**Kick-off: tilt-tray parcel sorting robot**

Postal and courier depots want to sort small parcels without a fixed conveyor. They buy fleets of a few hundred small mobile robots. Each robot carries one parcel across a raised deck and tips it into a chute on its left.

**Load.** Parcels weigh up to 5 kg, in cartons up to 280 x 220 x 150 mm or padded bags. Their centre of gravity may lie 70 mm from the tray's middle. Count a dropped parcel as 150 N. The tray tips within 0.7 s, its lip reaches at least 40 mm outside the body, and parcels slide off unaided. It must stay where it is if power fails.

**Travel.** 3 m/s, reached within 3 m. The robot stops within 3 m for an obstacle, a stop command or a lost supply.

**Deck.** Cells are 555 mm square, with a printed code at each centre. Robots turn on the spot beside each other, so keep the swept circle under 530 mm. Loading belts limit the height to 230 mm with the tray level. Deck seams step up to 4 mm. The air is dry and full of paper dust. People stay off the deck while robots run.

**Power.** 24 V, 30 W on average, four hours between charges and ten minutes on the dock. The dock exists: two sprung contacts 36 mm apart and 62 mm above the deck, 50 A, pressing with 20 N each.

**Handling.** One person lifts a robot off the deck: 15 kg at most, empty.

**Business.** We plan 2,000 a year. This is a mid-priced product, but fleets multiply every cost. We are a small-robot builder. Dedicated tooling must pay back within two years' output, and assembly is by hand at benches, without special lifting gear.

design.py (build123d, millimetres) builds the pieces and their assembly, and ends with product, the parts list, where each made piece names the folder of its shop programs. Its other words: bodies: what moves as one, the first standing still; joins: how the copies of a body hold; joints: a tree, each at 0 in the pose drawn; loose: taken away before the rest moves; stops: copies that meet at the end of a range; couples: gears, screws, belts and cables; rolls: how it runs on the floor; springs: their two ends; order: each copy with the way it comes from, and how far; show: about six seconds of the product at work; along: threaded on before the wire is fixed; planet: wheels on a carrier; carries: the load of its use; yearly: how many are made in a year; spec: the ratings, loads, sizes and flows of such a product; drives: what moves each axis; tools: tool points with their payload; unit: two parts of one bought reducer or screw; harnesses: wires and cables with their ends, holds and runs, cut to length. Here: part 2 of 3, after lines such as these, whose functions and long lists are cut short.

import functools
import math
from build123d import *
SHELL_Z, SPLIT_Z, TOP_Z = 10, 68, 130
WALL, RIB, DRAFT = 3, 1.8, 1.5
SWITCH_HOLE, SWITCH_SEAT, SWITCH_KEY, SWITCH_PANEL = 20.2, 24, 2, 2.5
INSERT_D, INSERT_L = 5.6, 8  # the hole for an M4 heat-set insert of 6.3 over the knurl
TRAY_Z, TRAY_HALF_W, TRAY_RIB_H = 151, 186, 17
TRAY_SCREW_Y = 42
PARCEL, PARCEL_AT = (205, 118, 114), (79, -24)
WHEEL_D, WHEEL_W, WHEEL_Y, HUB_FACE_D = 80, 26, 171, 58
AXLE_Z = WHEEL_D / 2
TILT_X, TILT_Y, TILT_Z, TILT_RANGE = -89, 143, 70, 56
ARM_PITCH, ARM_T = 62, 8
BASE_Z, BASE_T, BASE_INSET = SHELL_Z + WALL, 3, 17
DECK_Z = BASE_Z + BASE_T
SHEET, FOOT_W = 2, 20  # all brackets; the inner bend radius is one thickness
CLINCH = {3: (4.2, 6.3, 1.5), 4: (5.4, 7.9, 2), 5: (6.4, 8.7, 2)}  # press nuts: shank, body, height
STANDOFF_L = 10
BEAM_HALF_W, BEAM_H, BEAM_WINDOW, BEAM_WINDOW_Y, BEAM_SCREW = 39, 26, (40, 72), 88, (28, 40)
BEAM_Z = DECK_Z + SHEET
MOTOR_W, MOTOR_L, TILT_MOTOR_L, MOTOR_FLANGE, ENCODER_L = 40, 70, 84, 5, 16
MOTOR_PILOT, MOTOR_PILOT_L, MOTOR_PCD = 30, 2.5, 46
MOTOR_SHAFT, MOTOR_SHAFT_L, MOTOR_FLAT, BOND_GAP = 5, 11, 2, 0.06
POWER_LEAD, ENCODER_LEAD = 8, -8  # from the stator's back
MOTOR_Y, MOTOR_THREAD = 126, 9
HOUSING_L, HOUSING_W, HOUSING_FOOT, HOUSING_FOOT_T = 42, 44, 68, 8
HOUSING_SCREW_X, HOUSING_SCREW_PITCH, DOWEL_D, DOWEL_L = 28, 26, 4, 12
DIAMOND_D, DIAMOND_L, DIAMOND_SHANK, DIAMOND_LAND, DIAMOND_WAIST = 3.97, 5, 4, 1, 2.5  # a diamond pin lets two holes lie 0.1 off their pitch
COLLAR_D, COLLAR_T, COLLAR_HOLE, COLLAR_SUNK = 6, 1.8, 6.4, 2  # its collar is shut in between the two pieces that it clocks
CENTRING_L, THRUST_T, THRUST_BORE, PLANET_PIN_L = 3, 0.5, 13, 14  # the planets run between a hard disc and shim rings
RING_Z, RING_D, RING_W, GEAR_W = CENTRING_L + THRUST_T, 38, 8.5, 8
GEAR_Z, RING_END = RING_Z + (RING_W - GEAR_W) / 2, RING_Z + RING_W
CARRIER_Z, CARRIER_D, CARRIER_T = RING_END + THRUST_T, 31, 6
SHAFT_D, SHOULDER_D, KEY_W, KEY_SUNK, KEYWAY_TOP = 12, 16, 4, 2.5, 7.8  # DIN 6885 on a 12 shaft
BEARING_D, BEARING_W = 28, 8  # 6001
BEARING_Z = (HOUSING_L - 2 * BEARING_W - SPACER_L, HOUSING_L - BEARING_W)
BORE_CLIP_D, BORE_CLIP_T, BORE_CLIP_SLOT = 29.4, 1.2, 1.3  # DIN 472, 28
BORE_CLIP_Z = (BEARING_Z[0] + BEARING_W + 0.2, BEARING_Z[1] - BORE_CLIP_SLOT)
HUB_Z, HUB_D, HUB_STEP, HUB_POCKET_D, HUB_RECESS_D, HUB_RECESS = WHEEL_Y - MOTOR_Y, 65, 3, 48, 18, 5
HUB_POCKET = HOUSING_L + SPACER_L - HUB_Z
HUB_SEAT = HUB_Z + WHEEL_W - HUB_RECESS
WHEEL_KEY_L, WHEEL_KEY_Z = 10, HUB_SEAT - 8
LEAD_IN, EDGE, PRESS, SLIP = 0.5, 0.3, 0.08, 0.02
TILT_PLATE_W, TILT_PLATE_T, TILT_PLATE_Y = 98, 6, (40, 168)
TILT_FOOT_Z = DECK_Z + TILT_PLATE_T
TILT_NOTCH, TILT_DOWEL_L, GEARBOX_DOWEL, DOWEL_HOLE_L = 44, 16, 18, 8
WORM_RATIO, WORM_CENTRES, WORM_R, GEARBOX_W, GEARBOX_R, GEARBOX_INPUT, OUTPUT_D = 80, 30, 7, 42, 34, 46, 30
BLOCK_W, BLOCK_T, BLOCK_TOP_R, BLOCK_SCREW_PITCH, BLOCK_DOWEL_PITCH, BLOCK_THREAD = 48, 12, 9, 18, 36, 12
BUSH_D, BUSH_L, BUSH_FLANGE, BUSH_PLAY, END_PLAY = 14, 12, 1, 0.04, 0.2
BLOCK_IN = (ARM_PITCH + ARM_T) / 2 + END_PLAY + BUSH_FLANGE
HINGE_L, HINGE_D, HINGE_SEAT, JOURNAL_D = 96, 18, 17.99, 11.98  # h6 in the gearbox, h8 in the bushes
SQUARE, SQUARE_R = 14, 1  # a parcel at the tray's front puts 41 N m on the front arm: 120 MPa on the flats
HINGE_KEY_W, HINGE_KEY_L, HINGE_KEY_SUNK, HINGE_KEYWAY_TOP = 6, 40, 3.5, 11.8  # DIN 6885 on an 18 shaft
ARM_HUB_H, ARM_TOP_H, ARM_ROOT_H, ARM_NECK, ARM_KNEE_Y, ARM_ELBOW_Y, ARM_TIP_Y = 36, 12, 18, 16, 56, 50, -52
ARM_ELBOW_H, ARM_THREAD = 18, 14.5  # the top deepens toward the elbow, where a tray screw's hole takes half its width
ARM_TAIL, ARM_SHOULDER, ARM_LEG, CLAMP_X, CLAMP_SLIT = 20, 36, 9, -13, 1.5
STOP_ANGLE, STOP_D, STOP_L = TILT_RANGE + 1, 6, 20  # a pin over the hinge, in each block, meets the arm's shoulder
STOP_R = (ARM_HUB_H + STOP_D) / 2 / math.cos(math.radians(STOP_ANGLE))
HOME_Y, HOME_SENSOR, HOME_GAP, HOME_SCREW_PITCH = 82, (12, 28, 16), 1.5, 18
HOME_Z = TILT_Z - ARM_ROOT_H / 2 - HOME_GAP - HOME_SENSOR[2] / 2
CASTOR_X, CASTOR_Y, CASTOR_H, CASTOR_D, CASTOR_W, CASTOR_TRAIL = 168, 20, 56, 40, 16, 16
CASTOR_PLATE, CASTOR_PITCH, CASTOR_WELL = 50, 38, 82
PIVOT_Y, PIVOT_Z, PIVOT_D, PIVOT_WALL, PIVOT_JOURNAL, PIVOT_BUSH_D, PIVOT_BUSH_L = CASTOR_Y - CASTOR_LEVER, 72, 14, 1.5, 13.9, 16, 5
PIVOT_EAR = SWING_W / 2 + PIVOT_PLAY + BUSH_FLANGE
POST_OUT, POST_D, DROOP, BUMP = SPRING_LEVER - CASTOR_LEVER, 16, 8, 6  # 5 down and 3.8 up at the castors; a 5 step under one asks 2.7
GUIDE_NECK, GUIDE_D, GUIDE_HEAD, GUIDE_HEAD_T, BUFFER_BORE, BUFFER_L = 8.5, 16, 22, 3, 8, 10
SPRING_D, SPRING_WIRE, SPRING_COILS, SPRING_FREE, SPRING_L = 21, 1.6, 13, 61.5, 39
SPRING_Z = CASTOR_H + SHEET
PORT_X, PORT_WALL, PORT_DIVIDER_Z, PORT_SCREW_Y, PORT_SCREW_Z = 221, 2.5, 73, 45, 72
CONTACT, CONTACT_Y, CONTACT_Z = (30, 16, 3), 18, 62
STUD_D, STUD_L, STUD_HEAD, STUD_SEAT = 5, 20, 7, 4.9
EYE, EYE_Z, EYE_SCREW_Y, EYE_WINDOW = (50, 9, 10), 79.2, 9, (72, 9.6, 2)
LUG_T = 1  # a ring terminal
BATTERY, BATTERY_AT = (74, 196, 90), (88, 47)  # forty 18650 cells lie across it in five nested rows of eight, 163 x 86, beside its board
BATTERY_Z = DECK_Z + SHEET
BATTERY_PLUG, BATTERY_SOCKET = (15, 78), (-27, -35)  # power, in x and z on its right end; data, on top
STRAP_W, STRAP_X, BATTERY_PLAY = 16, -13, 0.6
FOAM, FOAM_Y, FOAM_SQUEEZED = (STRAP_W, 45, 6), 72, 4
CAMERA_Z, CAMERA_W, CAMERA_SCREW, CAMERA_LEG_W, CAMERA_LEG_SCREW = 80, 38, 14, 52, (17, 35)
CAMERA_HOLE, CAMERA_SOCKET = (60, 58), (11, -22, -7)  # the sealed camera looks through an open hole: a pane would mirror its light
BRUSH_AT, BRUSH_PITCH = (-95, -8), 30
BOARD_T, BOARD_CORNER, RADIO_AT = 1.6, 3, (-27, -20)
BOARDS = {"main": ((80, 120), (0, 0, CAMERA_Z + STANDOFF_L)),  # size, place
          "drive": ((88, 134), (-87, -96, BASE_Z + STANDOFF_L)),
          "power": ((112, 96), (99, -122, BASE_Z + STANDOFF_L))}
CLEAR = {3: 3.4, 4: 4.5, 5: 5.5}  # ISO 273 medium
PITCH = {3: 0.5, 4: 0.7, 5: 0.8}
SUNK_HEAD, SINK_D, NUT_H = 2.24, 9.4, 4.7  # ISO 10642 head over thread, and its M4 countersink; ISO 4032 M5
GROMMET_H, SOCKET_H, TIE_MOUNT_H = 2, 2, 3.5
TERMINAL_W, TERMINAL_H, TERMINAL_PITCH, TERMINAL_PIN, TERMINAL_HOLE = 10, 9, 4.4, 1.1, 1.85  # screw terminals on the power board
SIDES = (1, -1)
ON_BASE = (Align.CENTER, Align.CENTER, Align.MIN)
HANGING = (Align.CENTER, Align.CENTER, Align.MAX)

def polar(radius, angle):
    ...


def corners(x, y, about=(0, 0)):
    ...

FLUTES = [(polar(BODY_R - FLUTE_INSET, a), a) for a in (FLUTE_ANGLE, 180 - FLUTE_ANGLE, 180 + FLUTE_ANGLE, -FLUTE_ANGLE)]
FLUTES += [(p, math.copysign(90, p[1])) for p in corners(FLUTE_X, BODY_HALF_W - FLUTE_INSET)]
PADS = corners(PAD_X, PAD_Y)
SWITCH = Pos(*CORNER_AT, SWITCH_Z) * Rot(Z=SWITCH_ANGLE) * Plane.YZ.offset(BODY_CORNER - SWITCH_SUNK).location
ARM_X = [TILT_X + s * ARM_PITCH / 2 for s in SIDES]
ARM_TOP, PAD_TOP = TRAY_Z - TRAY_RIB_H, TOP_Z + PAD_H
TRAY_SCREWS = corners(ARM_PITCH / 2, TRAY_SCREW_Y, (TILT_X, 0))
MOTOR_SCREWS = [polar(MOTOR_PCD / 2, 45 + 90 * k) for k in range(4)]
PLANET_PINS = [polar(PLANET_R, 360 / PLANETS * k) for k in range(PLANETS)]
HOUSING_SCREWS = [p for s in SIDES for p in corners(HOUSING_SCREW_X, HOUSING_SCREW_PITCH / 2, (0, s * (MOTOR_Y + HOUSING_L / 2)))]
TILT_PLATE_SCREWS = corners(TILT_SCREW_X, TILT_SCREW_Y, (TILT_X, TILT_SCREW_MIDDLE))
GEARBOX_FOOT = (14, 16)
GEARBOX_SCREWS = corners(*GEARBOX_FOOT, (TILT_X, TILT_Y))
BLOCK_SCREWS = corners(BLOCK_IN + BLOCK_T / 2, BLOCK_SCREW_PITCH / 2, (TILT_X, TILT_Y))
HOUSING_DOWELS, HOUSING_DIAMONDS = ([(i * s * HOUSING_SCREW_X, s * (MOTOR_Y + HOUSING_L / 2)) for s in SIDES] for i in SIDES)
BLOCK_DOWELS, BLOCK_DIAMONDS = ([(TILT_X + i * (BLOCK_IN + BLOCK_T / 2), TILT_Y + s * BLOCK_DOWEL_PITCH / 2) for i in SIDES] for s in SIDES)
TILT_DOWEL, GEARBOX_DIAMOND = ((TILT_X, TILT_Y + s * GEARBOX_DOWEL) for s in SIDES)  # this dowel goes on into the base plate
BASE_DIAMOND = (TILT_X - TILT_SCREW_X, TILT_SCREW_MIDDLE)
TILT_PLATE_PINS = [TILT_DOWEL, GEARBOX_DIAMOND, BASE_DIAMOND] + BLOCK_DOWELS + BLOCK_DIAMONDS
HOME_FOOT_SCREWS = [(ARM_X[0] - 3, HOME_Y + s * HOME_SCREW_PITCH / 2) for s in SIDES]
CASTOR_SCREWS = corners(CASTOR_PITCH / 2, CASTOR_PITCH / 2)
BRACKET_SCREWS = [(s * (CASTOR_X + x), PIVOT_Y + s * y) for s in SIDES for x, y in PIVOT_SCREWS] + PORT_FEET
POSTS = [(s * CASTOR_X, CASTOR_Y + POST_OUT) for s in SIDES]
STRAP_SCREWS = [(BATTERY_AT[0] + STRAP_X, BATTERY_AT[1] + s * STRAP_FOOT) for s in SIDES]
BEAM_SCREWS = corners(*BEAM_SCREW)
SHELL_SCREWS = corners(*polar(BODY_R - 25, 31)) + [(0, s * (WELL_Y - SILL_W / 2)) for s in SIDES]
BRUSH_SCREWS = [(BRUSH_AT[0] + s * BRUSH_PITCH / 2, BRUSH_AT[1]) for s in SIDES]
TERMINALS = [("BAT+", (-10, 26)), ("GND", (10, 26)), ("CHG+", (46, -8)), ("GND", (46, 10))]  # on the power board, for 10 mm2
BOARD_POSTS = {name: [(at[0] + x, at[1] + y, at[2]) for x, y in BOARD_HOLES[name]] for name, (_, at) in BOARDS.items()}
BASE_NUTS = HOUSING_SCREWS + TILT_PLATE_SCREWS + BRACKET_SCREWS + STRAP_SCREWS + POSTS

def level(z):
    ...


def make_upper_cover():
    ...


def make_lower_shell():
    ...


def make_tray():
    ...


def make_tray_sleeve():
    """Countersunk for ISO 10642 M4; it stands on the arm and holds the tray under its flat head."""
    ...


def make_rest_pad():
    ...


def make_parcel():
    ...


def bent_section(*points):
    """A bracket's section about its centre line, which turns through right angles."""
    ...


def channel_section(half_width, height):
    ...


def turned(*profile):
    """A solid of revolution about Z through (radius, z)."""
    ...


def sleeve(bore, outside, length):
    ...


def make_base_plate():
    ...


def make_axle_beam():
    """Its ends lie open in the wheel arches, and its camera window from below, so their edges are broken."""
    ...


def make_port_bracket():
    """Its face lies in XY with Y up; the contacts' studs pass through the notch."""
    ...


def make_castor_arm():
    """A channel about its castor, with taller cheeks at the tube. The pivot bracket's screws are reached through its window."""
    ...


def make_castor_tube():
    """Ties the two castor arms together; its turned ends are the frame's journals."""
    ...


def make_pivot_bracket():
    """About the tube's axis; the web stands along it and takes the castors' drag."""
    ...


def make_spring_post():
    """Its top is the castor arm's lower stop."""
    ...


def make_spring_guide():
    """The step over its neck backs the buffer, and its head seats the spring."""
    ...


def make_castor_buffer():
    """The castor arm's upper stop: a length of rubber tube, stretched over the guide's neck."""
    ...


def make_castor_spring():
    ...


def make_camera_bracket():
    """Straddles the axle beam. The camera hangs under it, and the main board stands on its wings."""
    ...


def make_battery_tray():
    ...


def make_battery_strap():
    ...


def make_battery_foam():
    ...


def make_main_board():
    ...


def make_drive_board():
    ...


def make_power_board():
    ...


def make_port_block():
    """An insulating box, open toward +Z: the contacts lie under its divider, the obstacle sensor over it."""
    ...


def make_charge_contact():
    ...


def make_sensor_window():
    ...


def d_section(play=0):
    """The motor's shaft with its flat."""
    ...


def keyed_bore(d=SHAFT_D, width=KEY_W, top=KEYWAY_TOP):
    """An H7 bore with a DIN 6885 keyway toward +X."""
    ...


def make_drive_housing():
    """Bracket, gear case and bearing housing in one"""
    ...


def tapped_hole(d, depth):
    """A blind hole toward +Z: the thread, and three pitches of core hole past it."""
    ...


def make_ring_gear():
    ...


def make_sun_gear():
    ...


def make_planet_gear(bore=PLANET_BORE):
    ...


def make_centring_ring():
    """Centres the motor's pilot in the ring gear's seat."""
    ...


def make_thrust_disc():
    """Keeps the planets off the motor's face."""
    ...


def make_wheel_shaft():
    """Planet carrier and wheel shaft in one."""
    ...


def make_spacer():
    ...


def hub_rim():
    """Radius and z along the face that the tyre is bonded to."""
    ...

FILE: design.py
def make_wheel_hub():
    seat, r = WHEEL_W - HUB_RECESS, SHAFT_D / 2
    with BuildPart() as hub:
        add(turned(*hub_rim(), (HUB_RECESS_D / 2 + LEAD_IN, WHEEL_W), (HUB_RECESS_D / 2, WHEEL_W - LEAD_IN), (HUB_RECESS_D / 2, seat), (r, seat),
                   (r, HUB_POCKET + LEAD_IN), (r + LEAD_IN, HUB_POCKET), (HUB_POCKET_D / 2, HUB_POCKET), (HUB_POCKET_D / 2, 0)))
        extrude(keyed_bore(), seat, dir=(0, 0, 1), mode=Mode.SUBTRACT)
    return hub.part


def make_tyre():
    """The tread is slightly crowned."""
    shoulder = WHEEL_D / 2 - 0.6
    with BuildPart() as tyre:
        with BuildSketch(Plane.XZ) as section:
            with BuildLine():
                Polyline((shoulder, 0), *hub_rim(), (shoulder, WHEEL_W))
                ThreePointArc((shoulder, WHEEL_W), (WHEEL_D / 2, WHEEL_W / 2), (shoulder, 0))
            make_face()
            fillet(section.vertices().group_by(Axis.X)[-1], 2.5)
        revolve(axis=Axis.Z)
    return tyre.part


# ---------------------------------------------------------------- tilt unit

def arm_outline():
    """A gooseneck about the hinge: +X points to the tray's middle and +Y up. With the tray level its leg stands on the tilt plate,
    so that a dropped parcel does not strike the worm."""
    top, root, hub, floor = ARM_TOP - TILT_Z, ARM_ROOT_H / 2, ARM_HUB_H / 2, TILT_FOOT_Z - TILT_Z
    knee, elbow, tip = (TILT_Y - y for y in (ARM_KNEE_Y, ARM_ELBOW_Y, ARM_TIP_Y))
    bends = [((-ARM_TAIL, -hub), 3), ((SQUARE, -hub), 10), ((ARM_SHOULDER, -root), 10), ((knee - ARM_LEG, -root), 3), ((knee - ARM_LEG, floor), 1),
             ((knee, floor), 1), ((knee, root), 20), ((elbow, top - ARM_ELBOW_H), 4), ((tip, top - ARM_TOP_H), 4), ((tip, top), 2),
             ((elbow - ARM_NECK, top), 10), ((knee - ARM_NECK, root), 6), ((ARM_SHOULDER, hub), 10), ((-ARM_TAIL, hub), 3)]
    with BuildSketch(mode=Mode.PRIVATE) as outline:
        Polygon(*(at for at, _ in bends), align=None)
        for at, radius in bends:
            fillet(outline.vertices().sort_by_distance((*at, 0))[0], radius)
    return outline.face()


def make_tray_arm():
    """A screw across the slit clamps the hub on its square."""
    top, hub = ARM_TOP - TILT_Z, ARM_HUB_H / 2
    with BuildPart() as arm:
        extrude(arm_outline(), ARM_T, dir=(0, 0, 1))
        with BuildSketch():
            RectangleRounded(SQUARE, SQUARE, SQUARE_R)
            Rectangle(ARM_TAIL, CLAMP_SLIT, align=(Align.MAX, Align.CENTER))
        extrude(amount=ARM_T, mode=Mode.SUBTRACT)
        with Locations(Location((CLAMP_X, 0, ARM_T / 2), (90, 0, 0))):
            Cylinder(2, hub, align=ON_BASE, mode=Mode.SUBTRACT)
            Cylinder(CLEAR[4] / 2, hub, align=HANGING, mode=Mode.SUBTRACT)
        with Locations([Location((TILT_Y + s * TRAY_SCREW_Y, top, ARM_T / 2), (90, 0, 0)) for s in SIDES]):
            Cylinder((4 - PITCH[4]) / 2, ARM_ELBOW_H, align=ON_BASE, mode=Mode.SUBTRACT)
            Cylinder(2, ARM_THREAD, align=ON_BASE, mode=Mode.SUBTRACT)
    return arm.part


def make_tilt_plate():
    """The motor lies in its notch; the two legs beside it carry the tilt torque."""
    with BuildPart() as plate:
        with BuildSketch():
            with Locations((TILT_X, sum(TILT_PLATE_Y) / 2)):
                RectangleRounded(TILT_PLATE_W, TILT_PLATE_Y[1] - TILT_PLATE_Y[0], 5)
            with Locations((TILT_X, 0)):
                RectangleRounded(TILT_NOTCH, 2 * (TILT_Y - GEARBOX_R + 3), 3, mode=Mode.SUBTRACT)
        extrude(amount=TILT_PLATE_T)
        for places, d in ((TILT_PLATE_SCREWS + GEARBOX_SCREWS + BLOCK_SCREWS, CLEAR[5]), (HOME_FOOT_SCREWS, 3), (TILT_PLATE_PINS, DOWEL_D - SLIP)):
            with Locations(places):
                Hole(d / 2)
        with Locations([(*at, TILT_PLATE_T - COLLAR_SUNK) for at in BLOCK_DIAMONDS + [GEARBOX_DIAMOND]] + [(*BASE_DIAMOND, 0)]):
            Cylinder(COLLAR_HOLE / 2, COLLAR_SUNK, align=ON_BASE, mode=Mode.SUBTRACT)
    return plate.part


def make_hinge_block():
    foot, w = TILT_FOOT_Z - TILT_Z, BLOCK_W / 2
    half = [(w, foot), (w, foot + BLOCK_THREAD), (BLOCK_TOP_R, STOP_R + BLOCK_TOP_R)]
    with BuildPart() as block:
        with BuildSketch() as outline:
            Polygon(*half, *[(-x, y) for x, y in half[::-1]], align=None)
            fillet(outline.vertices().group_by(Axis.Y)[-1], BLOCK_TOP_R)
        extrude(amount=-BLOCK_T)
        for y, d in ((0, BUSH_D), (STOP_R, STOP_D - SLIP)):
            with Locations((0, y)):
                CounterSinkHole(d / 2, d / 2 + LEAD_IN, counter_sink_angle=90)
        for pitch, hole in ((BLOCK_SCREW_PITCH, tapped_hole(5, BLOCK_THREAD)), (BLOCK_DOWEL_PITCH, dowel_hole())):
            with Locations([Location((s * pitch / 2, foot, -BLOCK_T / 2), (-90, 0, 0)) for s in SIDES]):
                add(hole, mode=Mode.SUBTRACT)
    return block.part


def dowel_hole():
    """A blind, reamed slip hole toward +Z, with its lead-in and the drilled end."""
    r, core, end = (DOWEL_D + SLIP) / 2, DOWEL_D / 2 - 0.1, DOWEL_HOLE_L + 1
    return turned((0, 0), (r + LEAD_IN, 0), (r, LEAD_IN), (r, DOWEL_HOLE_L), (core, DOWEL_HOLE_L), (core, end), (0, end + core * math.tan(math.radians(20))))


def make_hinge_shaft():
    """Keyed in the worm wheel, with a chamfered square for each arm."""
    r, journal, outer, end = HINGE_SEAT / 2, JOURNAL_D / 2, (ARM_PITCH + ARM_T) / 2, HINGE_L / 2
    half = [(r, outer - EDGE), (r - EDGE, outer), (journal, outer), (journal, end - LEAD_IN), (journal - LEAD_IN, end), (0, end)]
    with BuildPart(mode=Mode.PRIVATE) as square:
        Box(SQUARE - SLIP, SQUARE - SLIP, 2 * outer)
        chamfer(square.edges().filter_by(Plane.XY), LEAD_IN)
        Cylinder(HINGE_D, ARM_PITCH - ARM_T)
        Cylinder(journal + 0.1, HINGE_L)
    with BuildPart() as shaft:
        add(turned(*[(x, -z) for x, z in half[::-1]], *half))
        add(square.part, mode=Mode.INTERSECT)
        with BuildSketch(Plane.YZ.offset(HINGE_D / 2 - HINGE_KEY_SUNK)):
            SlotOverall(HINGE_KEY_L, HINGE_KEY_W, rotation=90)
        extrude(amount=HINGE_KEY_W, mode=Mode.SUBTRACT)
    return shaft.part


def make_sensor_bracket():
    """Holds the home sensor under the front arm"""
    wall, height = HOME_SENSOR[0] / 2 + SHEET / 2, HOME_Z - TILT_FOOT_Z
    with BuildPart() as bracket:
        extrude(Plane.XZ * bent_section((-9, SHEET / 2), (wall, SHEET / 2), (wall, height + 6)), HOME_SCREW_PITCH / 2 + 6, both=True)
        with Locations([(x - ARM_X[0], y - HOME_Y) for x, y in HOME_FOOT_SCREWS]):
            Hole(CLEAR[3] / 2)
        with Locations([Location((0, s * HOME_SCREW_PITCH / 2, height), (0, 90, 0)) for s in SIDES]):
            Hole(CLEAR[3] / 2)
    return bracket.part


# ---------------------------------------------------------------- bought units

def make_motor_stator(length):
    with BuildPart() as stator:
        with BuildSketch():
            RectangleRounded(MOTOR_W, MOTOR_W, 2)
        extrude(amount=-length)
        Cylinder(MOTOR_PILOT / 2, MOTOR_PILOT_L, align=ON_BASE)
        with BuildSketch(level(-MOTOR_FLANGE)), PolarLocations(MOTOR_PCD / 2 + 5, 4, 45):  # room for the screws
            SlotCenterToCenter(10, 9)
        extrude(amount=-length, mode=Mode.SUBTRACT)
        with Locations(MOTOR_SCREWS):
            Hole(CLEAR[4] / 2)
        Hole(MOTOR_SHAFT / 2 + 0.03)
        with Locations((0, 0, -length / 2)):
            Cylinder(10.4, length - 21.8, mode=Mode.SUBTRACT)
        with Locations(Location((0, MOTOR_W / 2, POWER_LEAD - length), (-90, 0, 0))):
            Cylinder(4.5, GROMMET_H, align=ON_BASE)
    return stator.part


def make_motor_rotor(length):
    with BuildPart() as rotor:
        with Locations((0, 0, GEAR_Z)):
            Cylinder(MOTOR_SHAFT / 2, GEAR_Z + length - ENCODER_LEAD, align=HANGING)
        extrude(level(GEAR_Z) * d_section(), MOTOR_SHAFT_L - GEAR_Z, dir=(0, 0, 1))
        with Locations((0, 0, -length / 2)):  # magnets
            Cylinder(10, length - 22)
        with Locations((0, 0, ENCODER_LEAD - length)):  # code disc
            Cylinder(13, 1)
    return rotor.part


def make_motor_encoder(length):
    with BuildPart() as encoder:
        with Locations((0, 0, -length)):
            Cylinder(18.5, ENCODER_L, align=HANGING)
            fillet(encoder.edges().sort_by(Axis.Z)[0], 2)
            Cylinder(15, ENCODER_L - 4, align=HANGING, mode=Mode.SUBTRACT)
        with Locations(Location((0, MOTOR_W / 2 + GROMMET_H, ENCODER_LEAD - length), (-90, 0, 0))):
            Cylinder(4, 6, align=HANGING)
    return encoder.part


def make_worm_case():
    """In the frame of its motor: the worm lies along Z and the output along X."""
    foot, output = TILT_FOOT_Z - TILT_Z + WORM_CENTRES, (WORM_CENTRES, GEARBOX_INPUT)
    with BuildPart() as case:
        with BuildSketch(Plane.YZ), Locations(output):
            Circle(GEARBOX_R)
            Rectangle(WORM_CENTRES - foot, 2 * GEARBOX_R, align=(Align.MAX, Align.CENTER))
        extrude(amount=GEARBOX_W / 2, both=True)
        with BuildSketch(Plane.YZ), Locations(output):  # bearing bosses
            Circle(GEARBOX_R - 9)
        extrude(amount=GEARBOX_W / 2 + 4, both=True)
        with BuildSketch():  # motor flange
            RectangleRounded(GEARBOX_W, GEARBOX_W, 3)
        extrude(amount=GEARBOX_INPUT - GEARBOX_R)
        with Locations(Location((0, *output), (0, 90, 0))):
            Cylinder(WORM_CENTRES - WORM_R + 1.5, 18.2, mode=Mode.SUBTRACT)
            Hole(OUTPUT_D / 2 + 0.03)
        Cylinder(MOTOR_PILOT / 2 + 0.01, MOTOR_PILOT_L + 0.2, align=ON_BASE, mode=Mode.SUBTRACT)
        Cylinder(WORM_R + 0.03, GEARBOX_INPUT + 22.1, align=ON_BASE, mode=Mode.SUBTRACT)
        with Locations(MOTOR_SCREWS):
            Cylinder(2, 10, align=ON_BASE, mode=Mode.SUBTRACT)
        with BuildSketch(Plane.XZ.offset(-foot)), Locations(corners(*GEARBOX_FOOT, (0, GEARBOX_INPUT))):
            Circle(2.5)
        extrude(amount=-12, mode=Mode.SUBTRACT)
        with Locations([Location((0, foot, GEARBOX_INPUT + s * GEARBOX_DOWEL), (-90, 0, 0)) for s in SIDES]):
            add(dowel_hole(), mode=Mode.SUBTRACT)
    return case.part


def make_worm():
    with BuildPart() as worm:
        with Locations((0, 0, GEAR_Z)):
            Cylinder(WORM_R, GEARBOX_INPUT + 22 - GEAR_Z, align=ON_BASE)
        extrude(level(GEAR_Z) * d_section(SLIP), GEAR_W + 1, dir=(0, 0, 1), mode=Mode.SUBTRACT)
    return worm.part


def make_worm_wheel():
    with BuildPart() as wheel:
        Cylinder(OUTPUT_D / 2, GEARBOX_W + 10)
        Cylinder(WORM_CENTRES - WORM_R - 0.1, 18)
        extrude(keyed_bore(HINGE_D, HINGE_KEY_W, HINGE_KEYWAY_TOP), ARM_PITCH, both=True, mode=Mode.SUBTRACT)
    return wheel.part


def make_castor_plate():
    with BuildPart() as plate:
        with BuildSketch():
            RectangleRounded(CASTOR_PLATE, CASTOR_PLATE, 5)
            with Locations(CASTOR_SCREWS):
                Circle(CLEAR[5] / 2, mode=Mode.SUBTRACT)
        extrude(amount=-SHEET)
        add(turned((0, -2), (12, -2), (15, -5.4), (4, -5.4), (4, -11.1), (6, -11.1), (4, -12.6), (0, -12.6)))  # upper race and king pin
    return plate.part


def make_castor_fork():
    axle = (-CASTOR_TRAIL, CASTOR_D / 2 - CASTOR_H)
    with BuildPart() as fork:
        extrude(Plane.YZ * Pos(0, -9) * Rot(Z=180) * channel_section(CASTOR_W / 2 + 4, CASTOR_H), CASTOR_D, both=True)
        with BuildSketch(Plane.XZ) as side:
            Polygon((15, -8), (-17, -8), (axle[0] - 7, axle[1] - 6), (axle[0] + 4, axle[1] - 6), (15, -15), align=None)
            fillet(side.vertices().group_by(Axis.Y)[0], 5)
        extrude(amount=CASTOR_D, both=True, mode=Mode.INTERSECT)
        add(turned((0, -9), (16, -9), (15, -5.5), (0, -5.5)))  # lower race
        Cylinder(4.05, 26, mode=Mode.SUBTRACT)
        with Locations(Location((axle[0], 0, axle[1]), (90, 0, 0))):
            Cylinder(2.5, CASTOR_W + 10)
    return fork.part


def make_castor_wheel():
    with BuildPart() as wheel:
        Cylinder(CASTOR_D / 2, CASTOR_W)
        fillet(wheel.edges().filter_by(GeomType.CIRCLE), 3)
        Cylinder(7, CASTOR_W + 3.8)
        Hole(2.55)
    return wheel.part


def make_battery():
    with BuildPart() as battery:
        Box(*BATTERY, align=ON_BASE)
        fillet(battery.edges(), 3)
        with Locations((BATTERY_PLUG[0], -BATTERY[1] / 2, BATTERY_PLUG[1])):  # the mouth of its SB50 socket
            Box(36, 2 * SOCKET_H, 16)
        with Locations((*BATTERY_SOCKET, BATTERY[2])):
            Box(6, 9, SOCKET_H, align=ON_BASE)
    return battery.part


def make_board_terminal():
    with BuildPart() as terminal:
        Box(TERMINAL_W, TERMINAL_W, TERMINAL_H, align=ON_BASE)
        with GridLocations(TERMINAL_PITCH, TERMINAL_PITCH, 3, 3):
            Box(TERMINAL_PIN, TERMINAL_PIN, BOARD_T + 1, align=HANGING)
        with Locations((0, 0, TERMINAL_H)):
            Hole(2.5, TERMINAL_H - 1)
    return terminal.part


def make_camera():
    with BuildPart() as camera:
        with BuildSketch():
            RectangleRounded(CAMERA_W, CAMERA_W, 3)
        extrude(amount=-14)
        with Locations(CAMERA_SOCKET):
            Box(9, 3, 5, align=(Align.CENTER, Align.MIN, Align.CENTER))
        add(turned((0, -14), (6, -14), (6, -21), (7.5, -21), (7.5, -27), (5.5, -27), (4, -25.5), (0, -25.5)))  # M12 lens
        with Locations(corners(CAMERA_SCREW, CAMERA_SCREW)):
            Cylinder(1.5, 8, align=HANGING, mode=Mode.SUBTRACT)
    return camera.part


def make_ring_light():
    with BuildPart() as light:
        add(turned((9, -14), (23, -14), (23, -20), (9, -20)))
        with Locations((0, 0, -20)), PolarLocations(17, 12):
            Cylinder(2.5, 3, align=HANGING)
    return light.part


def make_obstacle_sensor():
    with BuildPart() as sensor:
        Box(EYE[0], EYE[1], EYE[2] - 2, align=ON_BASE)
        with Locations([(s * 17, 0) for s in SIDES]):  # emitter and receiver
            Cylinder(3.5, EYE[2], align=ON_BASE)
        with Locations([(s * EYE_SCREW_Y, 0) for s in SIDES]):
            Cylinder(1.5, 7, align=ON_BASE, mode=Mode.SUBTRACT)
    return sensor.part


def make_home_sensor():
    with BuildPart() as sensor:
        Box(*HOME_SENSOR)
        fillet(sensor.edges().filter_by(Axis.X), 1.5)
        with Locations([Location((0, s * HOME_SCREW_PITCH / 2, 0), (0, 90, 0)) for s in SIDES]):
            Hole(1.5)
    return sensor.part


def make_power_switch():
    with BuildPart() as switch:
        add(turned((0, 3.5), (8, 3), (8.3, 2), (10.5, 2), (11.5, 0), (10, 0), (10, -14), (0, -14)))
        Box(SWITCH_KEY, 10.7, 6, align=(Align.CENTER, Align.MIN, Align.MAX))  # key against turning
        for s in SIDES:  # snap wings
            with BuildSketch(Plane.XZ):
                with BuildLine():
                    Polyline((s * 9, -SWITCH_PANEL), (s * 10.6, -SWITCH_PANEL), (s * 9, -12), close=True)
                make_face()
            extrude(amount=2, both=True)
        with Locations([(0, s * 3.5, -14) for s in SIDES]):  # 4.8 tabs
            Box(4.8, 0.8, 8, align=HANGING)
    return switch.part


def make_antenna():
    with BuildPart() as antenna:
        Box(14, 46, 1, align=HANGING)
    return antenna.part


def make_static_brush():
    with BuildPart() as brush:
        Box(BRUSH_PITCH + 10, 10, SHEET, align=HANGING)
        Box(18, 2, BASE_Z, align=HANGING)
        with Locations([(s * BRUSH_PITCH / 2, 0) for s in SIDES]):
            Hole(CLEAR[3] / 2)
    return brush.part


def make_tie_mount():
    with BuildPart() as mount:
        Box(12.5, 12.5, 1, align=ON_BASE)
        Box(7, 5, TIE_MOUNT_H, align=ON_BASE)
        with Locations((0, 0, 1)):
            Box(3.4, 5, 1.4, align=ON_BASE, mode=Mode.SUBTRACT)
    return mount.part


# ---------------------------------------------------------------- standard parts

@functools.cache
def make_screw(standard, d, length):
    """Socket screws: ISO 4762 cap, ISO 7380 button and ISO 10642 countersunk."""
    r = d / 2
    if standard == 4762:
        rim, top, key = {3: 2.75, 4: 3.5, 5: 4.25}[d], d, {3: 2.5, 4: 3, 5: 4}[d]
        head = [(r, 0), (rim, 0), (rim, 0.9 * d), (0.9 * rim, top)]
    elif standard == 7380:
        top, key = 0.55 * d, {3: 2, 4: 2.5, 5: 3}[d]
        head = [(r, 0), (0.95 * d, 0), (0.95 * d, 0.08 * d), (0.86 * d, 0.22 * d), (0.42 * d, top)]
    else:
        top, key = 0, {3: 2, 4: 2.5, 5: 3}[d]
        head = [(r, r - SUNK_HEAD * r), (SUNK_HEAD * r, 0)]
    with BuildPart() as screw:
        add(turned((0, -length), (0.76 * r, -length), (r, 0.12 * d - length), *head, (0, top)))
        with BuildSketch(level(top)):
            RegularPolygon(key / 2, 6, major_radius=False)
        extrude(amount=-0.45 * d, mode=Mode.SUBTRACT)
    return screw.part


@functools.cache
def make_press_nut(d):
    shank, body, height = CLINCH[d]
    return turned((d / 2, -0.9), (shank / 2, -0.9), (shank / 2, 0), (body / 2, 0), (body / 2, height), (d / 2, height))


@functools.cache
def make_ring(bore, outside, low, high):
    """Washers, inserts and standoffs."""
    return turned((bore / 2, low), (outside / 2, low), (outside / 2, high), (bore / 2, high))


@functools.cache
def make_pin(d, length):
    r, end = d / 2, d / 10
    return turned((0, 0), (r - end, 0), (r, end), (r, length - end), (r - end, length), (0, length))


@functools.cache
def make_diamond_pin():
    """A round shank, pressed in up to the collar, and a head that is relieved to two lands, on its Y axis."""
    shank, head, land, tip = DOWEL_D / 2, DIAMOND_D / 2, DIAMOND_LAND / 2, COLLAR_T + DIAMOND_L
    rise = math.sqrt(head ** 2 - land ** 2)
    with BuildPart() as pin:
        add(turned((0, -DIAMOND_SHANK), (shank - EDGE, -DIAMOND_SHANK), (shank, EDGE - DIAMOND_SHANK), (shank, 0), (COLLAR_D / 2, 0),
                   (COLLAR_D / 2, COLLAR_T), (head, COLLAR_T), (head, tip - LEAD_IN), (head - LEAD_IN, tip), (0, tip)))
        with BuildSketch(level(COLLAR_T)):
            Polygon((land, -rise), (DOWEL_D, -rise), (DOWEL_D, rise), (land, rise), (DIAMOND_WAIST / 2, 0), align=None)
            mirror(about=Plane.YZ)
        extrude(amount=DIAMOND_L, mode=Mode.SUBTRACT)
    return pin.part


@functools.cache
def make_bush(bore, outside, flange, length):
    return turned((bore / 2, BUSH_FLANGE), (flange / 2, BUSH_FLANGE), (flange / 2, 0), (outside / 2, 0), (outside / 2, BUSH_FLANGE - length), (bore / 2, BUSH_FLANGE - length))


@functools.cache
def make_key(width, length, seat):
    """DIN 6885 A, as it lies in a shaft along Z."""
    with BuildPart() as key:
        with BuildSketch(Plane.YZ.offset(seat)):
            SlotOverall(length, width, rotation=90)
        extrude(amount=width)
    return key.part


def make_contact_stud():
    r = STUD_D / 2
    return turned((0, 0), (STUD_HEAD / 2, 0), (r, STUD_HEAD / 2 - r), (r, STUD_L - LEAD_IN), (r - LEAD_IN, STUD_L), (0, STUD_L))


def make_contact_nut():
    with BuildPart() as nut:
        with BuildSketch():
            RegularPolygon(4, 6, major_radius=False)
            Circle(2.5, mode=Mode.SUBTRACT)
        extrude(amount=NUT_H)
    return nut.part


@functools.cache
def make_clip(inside, outside, thickness, gap):
    """Circlips and E-clips."""
    with BuildPart() as clip:
        with BuildSketch():
            Circle(outside / 2)
            Circle(inside / 2, mode=Mode.SUBTRACT)
            Rectangle(outside, gap, align=(Align.MIN, Align.CENTER), mode=Mode.SUBTRACT)
        extrude(amount=thickness)
    return clip.part


def make_bearing_inner():
    return sleeve(SHAFT_D, 17.1, BEARING_W)


def make_bearing_outer():
    return sleeve(17.2, BEARING_D, BEARING_W)


# ---------------------------------------------------------------- places

UP, DOWN, AHEAD, BEHIND, LEFT, RIGHT = (0, 0, 1), (0, 0, -1), (1, 0, 0), (-1, 0, 0), (0, 1, 0), (0, -1, 0)
FLIP = Rot(180, 0, 0)


def frame(origin, x_dir, z_dir):
    return Plane(origin, x_dir, z_dir).location


def spots(places, z, turn=Rot()):
    return [Pos(p[0], p[1], z) * turn for p in places]


DRIVES = [frame((0, s * MOTOR_Y, AXLE_Z), (-s, 0, 0), (0, s, 0)) for s in SIDES]  # left, right
TILT_DRIVE = frame((TILT_X, TILT_Y - GEARBOX_INPUT, TILT_Z - WORM_CENTRES), BEHIND, LEFT)
ROTORS = DRIVES + [TILT_DRIVE]
HINGE = frame((TILT_X, TILT_Y, TILT_Z), RIGHT, BEHIND)
BLOCKS = [frame((TILT_X + s * BLOCK_IN, TILT_Y, TILT_Z), (0, -s, 0), (-s, 0, 0)) for s in SIDES]
DIAMONDS = [frame((*at, TILT_FOOT_Z - COLLAR_SUNK), LEFT, UP) for at in BLOCK_DIAMONDS + [GEARBOX_DIAMOND]]  # the lands lie across the line to the round dowel
DIAMONDS += [frame((*BASE_DIAMOND, DECK_Z + COLLAR_SUNK), Vector(TILT_DOWEL) - BASE_DIAMOND, DOWN)]
DIAMONDS += [frame((*at, BEAM_Z), AHEAD, DOWN) for at in HOUSING_DIAMONDS]
STOP_PLACES = [block * Pos(Y=STOP_R) for block in BLOCKS]
CASTORS = [Pos(s * CASTOR_X, CASTOR_Y, CASTOR_H) for s in SIDES]  # front, rear
CASTOR_AXLE = Pos(-CASTOR_TRAIL, 0, CASTOR_D / 2 - CASTOR_H)
PIVOT = frame((0, PIVOT_Y, PIVOT_Z), DOWN, AHEAD)
PIVOT_EARS = [frame((s * (CASTOR_X + PIVOT_EAR), PIVOT_Y, PIVOT_Z), DOWN, (-s, 0, 0)) for s in SIDES]
CAMERA_LEGS = [frame((x, y, CAMERA_LEG_SCREW[1]), UP, (x, 0, 0)) for x, y in corners(BEAM_HALF_W, CAMERA_LEG_SCREW[0])]
PORT = frame((PORT_X, 0, SPLIT_Z), LEFT, AHEAD)
PORT_EARS = [PORT * Pos(s * PORT_SCREW_Y, PORT_SCREW_Z - SPLIT_Z) for s in SIDES]
CONTACTS = [PORT * Pos(s * CONTACT_Y, CONTACT_Z - SPLIT_Z) for s in SIDES]
EYE_PLACE = PORT * Pos(0, EYE_Z - SPLIT_Z, PORT_WALL)
PACK = Pos(*BATTERY_AT, BATTERY_Z)
TERMINAL_PLACES = [Pos(BOARDS["power"][1]) * Pos(*at, BOARD_T) for _, at in TERMINALS]
ALL_POSTS = BOARD_POSTS["drive"] + BOARD_POSTS["power"] + BOARD_POSTS["main"]
ANTENNA_AT = (10, 90, TOP_Z - WALL)
HOUSING_TOP, CAMERA_SIDE = AXLE_Z + HOUSING_W / 2, BEAM_HALF_W + SHEET
TIES = [  # the piece that each mount sticks to, its place, its bundle's direction, and the way it faces
    ("Drive housing-2", (0, -156, HOUSING_TOP), BEHIND, UP), ("Drive housing-2", (11, -136, HOUSING_TOP), (*polar(1, 100), 0), UP),
    *[("Port bracket-1", (PORT_X - SHEET, -48, z), LEFT, BEHIND) for z in (102, 86)],
    *[("Camera bracket-1", (-CAMERA_SIDE, y, z), RIGHT, BEHIND) for y, z in ((0, 71), (-18, 58), (14, 47))],
    ("Camera bracket-1", (-26, -43, CAMERA_Z), (*polar(1, 165), 0), DOWN)]
TIE_MOUNTS = [frame(*place) for _, *place in TIES]

if __name__ == "__main__":
    assembly = Compound(children=[
        Location() * make_lower_shell(),  # Lower shell-1
        Location() * make_upper_cover(),  # Upper cover-1
        Location() * make_tray(),  # Tray-1
        Pos(*PARCEL_AT, TRAY_Z + WALL) * make_parcel(),  # Parcel-1
        *[p * make_rest_pad() for p in spots(PADS, TOP_Z)],  # Rest pad
        *[p * make_ring(4, INSERT_D, -INSERT_L, 0) for p in spots(PADS, TOP_Z)],  # Pad insert
        *[Pos(*at, SPLIT_Z) * make_ring(4, INSERT_D, -INSERT_L, 0) for at, _ in FLUTES],  # Shell insert
        *[Pos(*at, SPLIT_Z + WALL) * make_screw(7380, 4, 10) for at, _ in FLUTES],  # Cover screw
        *[p * make_screw(7380, 4, 8) for p in spots(SHELL_SCREWS, SHELL_Z, FLIP)],  # Shell screw
        *[p * make_screw(10642, 4, 30) for p in spots(TRAY_SCREWS, TRAY_Z + WALL - 0.22)],  # Tray screw
        *[p * make_tray_sleeve() for p in spots(TRAY_SCREWS, TRAY_Z + WALL)],  # Tray sleeve
        SWITCH * make_power_switch(),  # Power switch-1
        Pos(ANTENNA_AT) * make_antenna(),  # Antenna-1

        Pos(Z=BASE_Z) * make_base_plate(),  # Base plate-1
        *[p * make_press_nut(5) for p in spots(BASE_NUTS, BASE_Z, FLIP)],  # Base nut M5
        *[p * make_press_nut(4) for p in spots(BEAM_SCREWS, BASE_Z, FLIP)],  # Base nut M4
        *[p * make_press_nut(4) for p in spots(SHELL_SCREWS, DECK_Z)],  # Shell nut
        *[p * make_press_nut(3) for p in spots(BRUSH_SCREWS, DECK_Z)],  # Brush nut
        Pos(*BRUSH_AT, BASE_Z) * make_static_brush(),  # Static brush-1
        *[p * make_screw(7380, 3, 8) for p in spots(BRUSH_SCREWS, BASE_Z - SHEET, FLIP)],  # Brush screw
        Pos(Z=DECK_Z) * make_axle_beam(),  # Axle beam-1
        *[p * make_screw(7380, 4, 8) for p in spots(BEAM_SCREWS, BEAM_Z)],  # Beam screw
        *[p * Pos(Z=-SHEET) * FLIP * make_press_nut(4) for p in CAMERA_LEGS],  # Beam nut

        *[d * make_motor_stator(MOTOR_L) for d in DRIVES],  # Motor stator
        *[d * make_motor_encoder(MOTOR_L) for d in DRIVES],  # Motor encoder
        *[d * make_motor_rotor(MOTOR_L) for d in DRIVES],  # Motor rotor
        TILT_DRIVE * make_motor_stator(TILT_MOTOR_L),  # Tilt motor stator-1
        TILT_DRIVE * make_motor_encoder(TILT_MOTOR_L),  # Tilt motor encoder-1
        TILT_DRIVE * make_motor_rotor(TILT_MOTOR_L),  # Tilt motor rotor-1
        *[m * p * make_screw(4762, 4, 12) for m in ROTORS for p in spots(MOTOR_SCREWS, -MOTOR_FLANGE, FLIP)],  # Motor screw

        *[d * make_drive_housing() for d in DRIVES],  # Drive housing
        *[p * make_screw(4762, 5, 16) for p in spots(HOUSING_SCREWS, BEAM_Z + HOUSING_FOOT_T)],  # Housing screw
        *[p * make_pin(DOWEL_D, DOWEL_L) for p in spots(HOUSING_DOWELS, BASE_Z)],  # Housing dowel
        *[d * make_centring_ring() for d in DRIVES],  # Centring ring
        *[d * Pos(Z=CENTRING_L) * make_thrust_disc() for d in DRIVES],  # Thrust disc
        *[d * Pos(Z=RING_Z) * make_ring_gear() for d in DRIVES],  # Ring gear
        *[d * Pos(Z=GEAR_Z) * make_sun_gear() for d in DRIVES],  # Sun gear
        *[d * p * make_planet_gear() for d in DRIVES for p in spots(PLANET_PINS, GEAR_Z)],  # Planet gear
        *[d * p * make_pin(DOWEL_D, PLANET_PIN_L) for d in DRIVES for p in spots(PLANET_PINS, CARRIER_Z + CARRIER_T - PLANET_PIN_L - 0.2)],  # Planet pin
        *[d * p * make_ring(DOWEL_D + SLIP, 8, 0, THRUST_T) for d in DRIVES for p in spots(PLANET_PINS, RING_END)],  # Planet shim
        *[d * make_wheel_shaft() for d in DRIVES],  # Wheel shaft
        *[d * Pos(Z=z) * make_bearing_inner() for d in DRIVES for z in BEARING_Z],  # Bearing inner ring
        *[d * Pos(Z=z) * make_bearing_outer() for d in DRIVES for z in BEARING_Z],  # Bearing outer ring
        *[d * Pos(Z=z + 0.05) * make_clip(23.6, BORE_CLIP_D, BORE_CLIP_T, 5.4) for d in DRIVES for z in BORE_CLIP_Z],  # Bore circlip
        *[d * Pos(Z=z + BEARING_W) * make_spacer() for d in DRIVES for z in BEARING_Z],  # Spacer
        *[d * Pos(Z=WHEEL_KEY_Z) * make_key(KEY_W, WHEEL_KEY_L, SHAFT_D / 2 - KEY_SUNK) for d in DRIVES],  # Wheel key
        *[d * Pos(Z=HUB_Z) * make_wheel_hub() for d in DRIVES],  # Wheel hub
        *[d * Pos(Z=HUB_Z) * make_tyre() for d in DRIVES],  # Tyre
        *[d * Pos(Z=HUB_SEAT) * make_ring(5.3, 15, 0, 1.2) for d in DRIVES],  # Wheel washer
        *[d * Pos(Z=HUB_SEAT + 1.2) * make_screw(7380, 5, 12) for d in DRIVES],  # Wheel screw

        Pos(Z=DECK_Z) * make_tilt_plate(),  # Tilt plate-1
        *[p * make_screw(4762, 5, 12) for p in spots(TILT_PLATE_SCREWS, TILT_FOOT_Z)],  # Tilt plate screw
        Pos(*TILT_DOWEL, BASE_Z) * make_pin(DOWEL_D, TILT_DOWEL_L),  # Tilt dowel-1
        *[p * make_pin(DOWEL_D, DOWEL_L) for p in spots(BLOCK_DOWELS, DECK_Z)],  # Block dowel
        *[p * make_diamond_pin() for p in DIAMONDS],  # Diamond pin
        TILT_DRIVE * make_worm_case(),  # Worm gearbox-1
        TILT_DRIVE * make_worm(),  # Worm-1
        HINGE * make_worm_wheel(),  # Worm wheel-1
        *[p * make_screw(7380, 5, 16) for p in spots(GEARBOX_SCREWS, DECK_Z, FLIP)],  # Gearbox screw
        HINGE * make_hinge_shaft(),  # Hinge shaft-1
        HINGE * make_key(HINGE_KEY_W, HINGE_KEY_L, HINGE_D / 2 - HINGE_KEY_SUNK),  # Hinge key-1
        *[HINGE * Pos(Z=(-s * ARM_PITCH - ARM_T) / 2) * make_tray_arm() for s in SIDES],  # Tray arm
        *[Pos(x, TILT_Y - CLAMP_X, TILT_Z + ARM_HUB_H / 2) * make_screw(4762, 4, 35) for x in ARM_X],  # Clamp screw
        *[b * make_hinge_block() for b in BLOCKS],  # Hinge block
        *[b * Pos(Z=ARM_T + BUSH_FLANGE - STOP_L) * make_pin(STOP_D, STOP_L) for b in STOP_PLACES],  # Stop pin
        *[b * make_bush(SHAFT_D + BUSH_PLAY, BUSH_D, 20, BUSH_L) for b in BLOCKS],  # Hinge bush
        *[p * make_screw(7380, 5, 16) for p in spots(BLOCK_SCREWS, DECK_Z, FLIP)],  # Block screw
        Pos(ARM_X[0], HOME_Y, TILT_FOOT_Z) * make_sensor_bracket(),  # Sensor bracket-1
        *[p * make_screw(7380, 3, 6) for p in spots(HOME_FOOT_SCREWS, TILT_FOOT_Z + SHEET)],  # Sensor bracket screw
        Pos(ARM_X[0], HOME_Y, HOME_Z) * make_home_sensor(),  # Home sensor-1
        *[Pos(ARM_X[0] + HOME_SENSOR[0] / 2 + SHEET, y, HOME_Z) * Rot(Y=90) * make_screw(7380, 3, 8) for _, y in HOME_FOOT_SCREWS],  # Home sensor screw

        *[c * make_castor_plate() for c in CASTORS],  # Castor plate
        *[c * make_castor_fork() for c in CASTORS],  # Castor fork
        *[c * CASTOR_AXLE * Rot(X=90) * make_castor_wheel() for c in CASTORS],  # Castor wheel
        *[c * p * make_screw(7380, 5, 8) for c in CASTORS for p in spots(CASTOR_SCREWS, -SHEET, FLIP)],  # Castor screw
        *[c * p * make_press_nut(5) for c in CASTORS for p in spots(CASTOR_SCREWS, SHEET)],  # Castor nut
        *[c * make_castor_arm() for c in CASTORS],  # Castor arm
        PIVOT * make_castor_tube(),  # Castor tube-1
        *[frame((s * CASTOR_X, PIVOT_Y, DECK_Z), (s, 0, 0), UP) * make_pivot_bracket() for s in SIDES],  # Pivot bracket
        *[p * make_screw(4762, 5, 8) for p in spots(BRACKET_SCREWS, DECK_Z + SHEET)],  # Bracket screw
        *[e * make_bush(PIVOT_D + BUSH_PLAY, PIVOT_BUSH_D, 22, PIVOT_BUSH_L) for e in PIVOT_EARS],  # Pivot bush
        *[p * make_spring_post() for p in spots(POSTS, DECK_Z)],  # Spring post
        *[p * make_spring_guide() for p in spots(POSTS, CASTOR_H - DROOP)],  # Spring guide
        *[p * make_castor_buffer() for p in spots(POSTS, SPRING_Z + BUMP)],  # Castor buffer
        *[p * make_castor_spring() for p in spots(POSTS, SPRING_Z)],  # Castor spring
        *[p * make_screw(4762, 5, 90) for p in spots(POSTS, SPRING_Z + SPRING_L + GUIDE_HEAD_T)],  # Spring screw

        PORT * Pos(Y=DECK_Z - SPLIT_Z) * make_port_bracket(),  # Port bracket-1
        PORT * make_port_block(),  # Port block-1
        *[e * Pos(Z=-SHEET) * FLIP * make_press_nut(4) for e in PORT_EARS],  # Port nut
        *[e * Pos(Z=PORT_WALL) * make_screw(7380, 4, 8) for e in PORT_EARS],  # Port screw
        *[c * Pos(Z=PORT_WALL) * make_charge_contact() for c in CONTACTS],  # Charge contact
        *[c * Pos(Z=PORT_WALL + CONTACT[2]) * FLIP * make_contact_stud() for c in CONTACTS],  # Contact stud
        *[c * Pos(Z=-z) * FLIP * make_contact_nut() for z in (0, NUT_H + LUG_T) for c in CONTACTS],  # Contact nut
        EYE_PLACE * make_obstacle_sensor(),  # Obstacle sensor-1
        *[EYE_PLACE * Pos(s * EYE_SCREW_Y, 0, -PORT_WALL) * FLIP * make_screw(7380, 3, 8) for s in SIDES],  # Obstacle sensor screw
        EYE_PLACE * Pos(Z=EYE[2] + 0.5) * make_sensor_window(),  # Sensor window-1

        PACK * Pos(Z=-SHEET) * make_battery_tray(),  # Battery tray-1
        PACK * make_battery(),  # Battery-1
        PACK * Pos(X=STRAP_X) * make_battery_strap(),  # Battery strap-1
        *[PACK * Pos(STRAP_X, s * FOAM_Y, BATTERY[2] + FOAM_SQUEEZED - FOAM[2]) * make_battery_foam() for s in SIDES],  # Battery foam
        *[p * make_screw(4762, 5, 10) for p in spots(STRAP_SCREWS, BATTERY_Z + SHEET)],  # Strap screw

        Pos(Z=CAMERA_Z) * make_camera_bracket(),  # Camera bracket-1
        *[p * Pos(Z=SHEET) * make_screw(7380, 4, 8) for p in CAMERA_LEGS],  # Camera bracket screw
        Pos(Z=CAMERA_Z) * make_camera(),  # Camera-1
        Pos(Z=CAMERA_Z) * make_ring_light(),  # Ring light-1
        *[p * make_screw(7380, 3, 8) for p in spots(corners(CAMERA_SCREW, CAMERA_SCREW), CAMERA_Z + SHEET)],  # Camera screw
        Pos(BOARDS["drive"][1]) * make_drive_board(),  # Drive board-1
        Pos(BOARDS["power"][1]) * make_power_board(),  # Power board-1
        *[p * make_board_terminal() for p in TERMINAL_PLACES],  # Board terminal
        *[p * Pos(Z=TERMINAL_H + LUG_T) * make_screw(7380, 5, 8) for p in TERMINAL_PLACES],  # Terminal screw
        Pos(BOARDS["main"][1]) * make_main_board(),  # Main board-1
        *[Pos(x, y, z - STANDOFF_L) * make_ring(3, CLINCH[3][0], 0, STANDOFF_L) for x, y, z in ALL_POSTS],  # Standoff
        *[Pos(x, y, z + BOARD_T) * make_screw(7380, 3, 6) for x, y, z in ALL_POSTS],  # Board screw
        *[p * make_tie_mount() for p in TIE_MOUNTS],  # Tie mount
    ])


# ---------------------------------------------------------------- product

def run(piece, last, first=1):
    return [f"{piece}-{k}" for k in range(first, last + 1)]


def share(piece, each, n):
    """The copies that belong to the n-th of several like units."""
    return run(piece, each * n, each * (n - 1) + 1)


def put(copies, way=None, travel=40):
    return {"put": [copies] if isinstance(copies, str) else copies, **({"from": way, "travel": travel} if way else {})}


def thread(d, start, end, male=False):
    return {"male": male, "d": d, "pitch": PITCH[d], "from": start, "to": end}


def unit(name, material, finish, grams, threads=()):
    return {"bought": name, "material": material, "finish": finish, "grams": grams, **({"threads": threads} if threads else {})}


SHEET_ALUMINIUM, BAR_ALUMINIUM = ("aluminium 5052-H32", "aluminium"), ("aluminium 6061-T6", "aluminium")
SHEET_STEEL, SINTERED, SHELL_PLASTIC = ("mild steel S235", "zinc steel"), ("sintered steel", "steel"), ("PC-ABS", "#141416 plastic")
MADE = {
    "Lower shell": SHELL_PLASTIC, "Upper cover": SHELL_PLASTIC, "Tray": ("ABS", "#ffc814 plastic"),
    "Base plate": SHEET_ALUMINIUM, "Axle beam": SHEET_ALUMINIUM, "Camera bracket": SHEET_ALUMINIUM, "Battery tray": SHEET_ALUMINIUM, "Battery strap": SHEET_STEEL,
    "Battery foam": ("foam", "black foam"), "Tray sleeve": BAR_ALUMINIUM, "Thrust disc": ("spring steel", "steel"), "Sensor window": ("acrylic", "clear"),
    "Drive housing": BAR_ALUMINIUM, "Centring ring": ("brass C360", "brass"), "Ring gear": SINTERED, "Sun gear": SINTERED, "Planet gear": SINTERED,
    "Wheel shaft": ("steel C45", "blackened steel"), "Spacer": BAR_ALUMINIUM, "Wheel hub": BAR_ALUMINIUM, "Tyre": ("TPU", "black rubber"),
    "Tilt plate": ("structural steel S355", "zinc steel"), "Hinge block": BAR_ALUMINIUM, "Hinge shaft": ("steel C45", "blackened steel"),
    "Tray arm": ("structural steel S355", "black paint"), "Sensor bracket": SHEET_ALUMINIUM,
    "Port bracket": SHEET_STEEL, "Castor arm": SHEET_STEEL, "Pivot bracket": SHEET_STEEL, "Castor tube": SHEET_STEEL,
    "Spring post": BAR_ALUMINIUM, "Spring guide": BAR_ALUMINIUM, "Castor spring": ("spring steel", "steel"), "Castor buffer": ("rubber NR", "black rubber"),
    "Port block": ("PA6-GF30 V0", "#0c0c0e plastic"), "Charge contact": ("copper", "silver"),
    "Main board": ("FR4", "green"), "Drive board": ("FR4", "green"), "Power board": ("FR4", "green"),
}
# The screws have a locking patch to DIN 267-28, and the bearings are sealed 6001-2RS
STANDARD = {
    "STANDOFF M3x10": ["Standoff"], "ISO4762 M4x35": ["Clamp screw"], "ISO2338 4x16": ["Tilt dowel"], "ISO2338 6x20": ["Stop pin"],
    "CLINCH M3": ["Brush nut"], "CLINCH M4": ["Base nut M4", "Shell nut", "Port nut", "Beam nut"], "CLINCH M5": ["Base nut M5", "Castor nut"],
    "ISO7380 M3x6": ["Sensor bracket screw", "Board screw"],
    "ISO7380 M3x8": ["Brush screw", "Home sensor screw", "Obstacle sensor screw", "Camera screw"],
    "ISO7380 M4x8": ["Shell screw", "Port screw", "Camera bracket screw", "Beam screw"], "ISO7380 M4x10": ["Cover screw"],
    "ISO7380 M5x8": ["Castor screw", "Terminal screw"], "ISO7380 M5x12": ["Wheel screw"],
    "ISO4762 M4x12": ["Motor screw"], "ISO4762 M5x8": ["Bracket screw"], "ISO4762 M5x10": ["Strap screw"],
    "ISO4762 M5x12": ["Tilt plate screw"], "ISO4762 M5x16": ["Housing screw"], "ISO4762 M5x90": ["Spring screw"],
    "ISO10642 M4x30": ["Tray screw"], "ISO7380 M5x16": ["Gearbox screw", "Block screw"],
    "ISO2338 4x12": ["Housing dowel", "Block dowel"], "BEARING 6001": ["Bearing inner ring", "Bearing outer ring"],
}
SERVO = "brushless servo motor 40 mm, 24 V {} W, 3000 rpm, {} N m, open-collector Hall sensors and 1000-line encoder; flatted shaft 5 x 11 to order"
MOTOR, TILT_MOTOR = SERVO.format(100, 0.32), SERVO.format(150, 0.48)
GEARBOX = "self-locking worm gearbox, 30 centres, 80:1, sealed, 16 N m, 32 peak; servo flange, dowelled foot and 18 hollow output to order"
INSERT = unit("brass heat-set insert M4 x 8, for a hole of 5.6", "brass", "brass", 1.1, [thread(4, (0, 0, 0), (0, 0, -INSERT_L))])
CASTOR = "swivel castor, top plate 50 x 50, 40 x 16 polyurethane wheel on sealed ball bearings, 30 kg, for 3 m/s"
CAMERA = "global-shutter code reading camera 5 V 2 W, 120 frames a second, dust-tight, with polarised LED ring light"
UNITS = {
    "Motor stator": unit(MOTOR, "aluminium", "dark grey paint", 310),
    "Motor rotor": unit(MOTOR, "steel", "steel", 115),
    "Motor encoder": unit(MOTOR, "PA6", "black plastic", 25),
    "Tilt motor stator": unit(TILT_MOTOR, "aluminium", "dark grey paint", 385),
    "Tilt motor rotor": unit(TILT_MOTOR, "steel", "steel", 150),
    "Tilt motor encoder": unit(TILT_MOTOR, "PA6", "black plastic", 25),
    "Worm gearbox": unit(GEARBOX, "aluminium", "#3c5f96 paint", 620, [thread(4, (x, y, 0), (x, y, 10)) for x, y in MOTOR_SCREWS]
                         + [thread(5, (x, TILT_FOOT_Z - TILT_Z + WORM_CENTRES, z), (x, TILT_FOOT_Z - TILT_Z + WORM_CENTRES + 12, z))
                            for x, z in corners(*GEARBOX_FOOT, (0, GEARBOX_INPUT))]),
    "Worm": unit(GEARBOX, "hardened steel", "steel", 76),
    "Worm wheel": unit(GEARBOX, "bronze", "bronze", 320),
    "Castor plate": unit(CASTOR, "zinc steel", "zinc steel", 52),
    "Castor fork": unit(CASTOR, "zinc steel", "zinc steel", 55),
    "Castor wheel": unit(CASTOR, "polyurethane", "grey plastic", 26),
    "Battery": unit("lithium titanate battery pack 10S4P, 24 V 6 Ah, 50 A charge, with fuse, protection board, thermistor and SB50 socket", "ABS", "#27508c plastic", 2300),
    "Board terminal": unit("solder-in screw terminal M5, 85 A, tinned brass", "brass", "tin", 6, [thread(5, (0, 0, TERMINAL_H), (0, 0, 1))]),
    "Pad insert": INSERT, "Shell insert": INSERT,
    "Camera": unit(CAMERA, "aluminium", "black paint", 45, [thread(3, (x, y, 0), (x, y, -8)) for x, y in corners(CAMERA_SCREW, CAMERA_SCREW)]),
    "Ring light": unit(CAMERA, "PC", "white plastic", 12),
    "Obstacle sensor": unit("infrared time-of-flight distance sensor 5 V, 0.1 to 3 m, 2 degree beam, 3.3 V pulse-width output", "ABS", "dark grey plastic", 6,
                            [thread(3, (s * EYE_SCREW_Y, 0, 0), (s * EYE_SCREW_Y, 0, 7)) for s in SIDES]),
    "Home sensor": unit("inductive proximity sensor, block 28 x 16 x 12, 4 mm, NPN, 5 to 30 V", "PBT", "orange plastic", 15,
                        [thread(3, (HOME_SENSOR[0] / 2, s * HOME_SCREW_PITCH / 2, 0), (-HOME_SENSOR[0] / 2, s * HOME_SCREW_PITCH / 2, 0)) for s in SIDES]),
    "Power switch": unit("round snap-in rocker switch, hole 20, panel 2.5 mm, on-off, 6 A", "PA6", "black plastic", 6),
    "Antenna": unit("self-adhesive 2.4 GHz antenna with U.FL lead", "FR4", "black plastic", 2),
    "Static brush": unit("static drain brush, carbon fibre in an aluminium holder", "aluminium", "dark grey paint", 3),
    "Tie mount": unit("self-adhesive cable tie mount 12.5 x 12.5", "PA6", "white plastic", 0.3),
    "Rest pad": unit("rubber stop buffer 20 x 15 with M4 x 8 stud", "rubber", "black rubber", 8, [thread(4, (0, 0, 0), (0, 0, -INSERT_L), True)]),
    "Contact stud": unit("copper flush-head press-in stud M5 x 20", "copper", "nickel", 3.5, [thread(5, (0, 0, CONTACT[2] + 1), (0, 0, STUD_L), True)]),
    "Contact nut": unit("brass hexagon nut M5, 8 across flats", "brass", "brass", 1.4, [thread(5, (0, 0, 0), (0, 0, NUT_H))]),
    "Planet pin": unit("hardened dowel pin ISO 8734 4 x 14", "hardened steel", "steel", 1.4),
    "Diamond pin": unit("hardened diamond locating pin, head 3.97 x 5, collar 6 x 1.8, press-in shank 4 m6 x 4", "hardened steel", "steel", 1),
    "Planet shim": unit("shim ring 4 x 8 x 0.5, steel, DIN 988", "steel", "steel", 0.15),
    "Wheel key": unit("parallel key DIN 6885 A 4 x 4 x 10", "steel", "steel", 1.1),
    "Hinge key": unit("parallel key DIN 6885 A 6 x 6 x 40", "steel", "steel", 11),
    "Wheel washer": unit("large washer ISO 7093 M5", "zinc steel", "zinc steel", 1.5),
    "Bore circlip": {**unit("bore circlip DIN 472 28 x 1.2, groove 29.4 x 1.3", "spring steel", "blackened spring steel", 1.8), "flexible": True},
    "Hinge bush": unit("flanged plain bush 12 x 14 x 12, flange 20, plastic", "filled pa6 with solid lubricant", "dark grey plastic", 0.9),
    "Pivot bush": unit("flanged plain bush 14 x 16 x 5, flange 22, plastic", "filled pa6 with solid lubricant", "dark grey plastic", 0.6),
    "Parcel": {**unit("parcel carton 205 x 118 x 114", "card", "#d2a05a paint", 300), "prop": True},
}


def motor_copies(n, motor="Motor"):
    return [f"{motor} {part}-{n}" for part in ("stator", "rotor", "encoder")]


def castor_copies(n):
    return [f"Castor plate-{n}", f"Castor fork-{n}", f"Castor wheel-{n}"]


def housing_pins(n):
    return [f"Housing dowel-{n}", f"Diamond pin-{4 + n}"]


def hinge(name, on, at, axis, **more):
    return {"name": name, "type": "hinge", "on": on, "moves": name, "at": tuple(at.position), "axis": axis, **more}
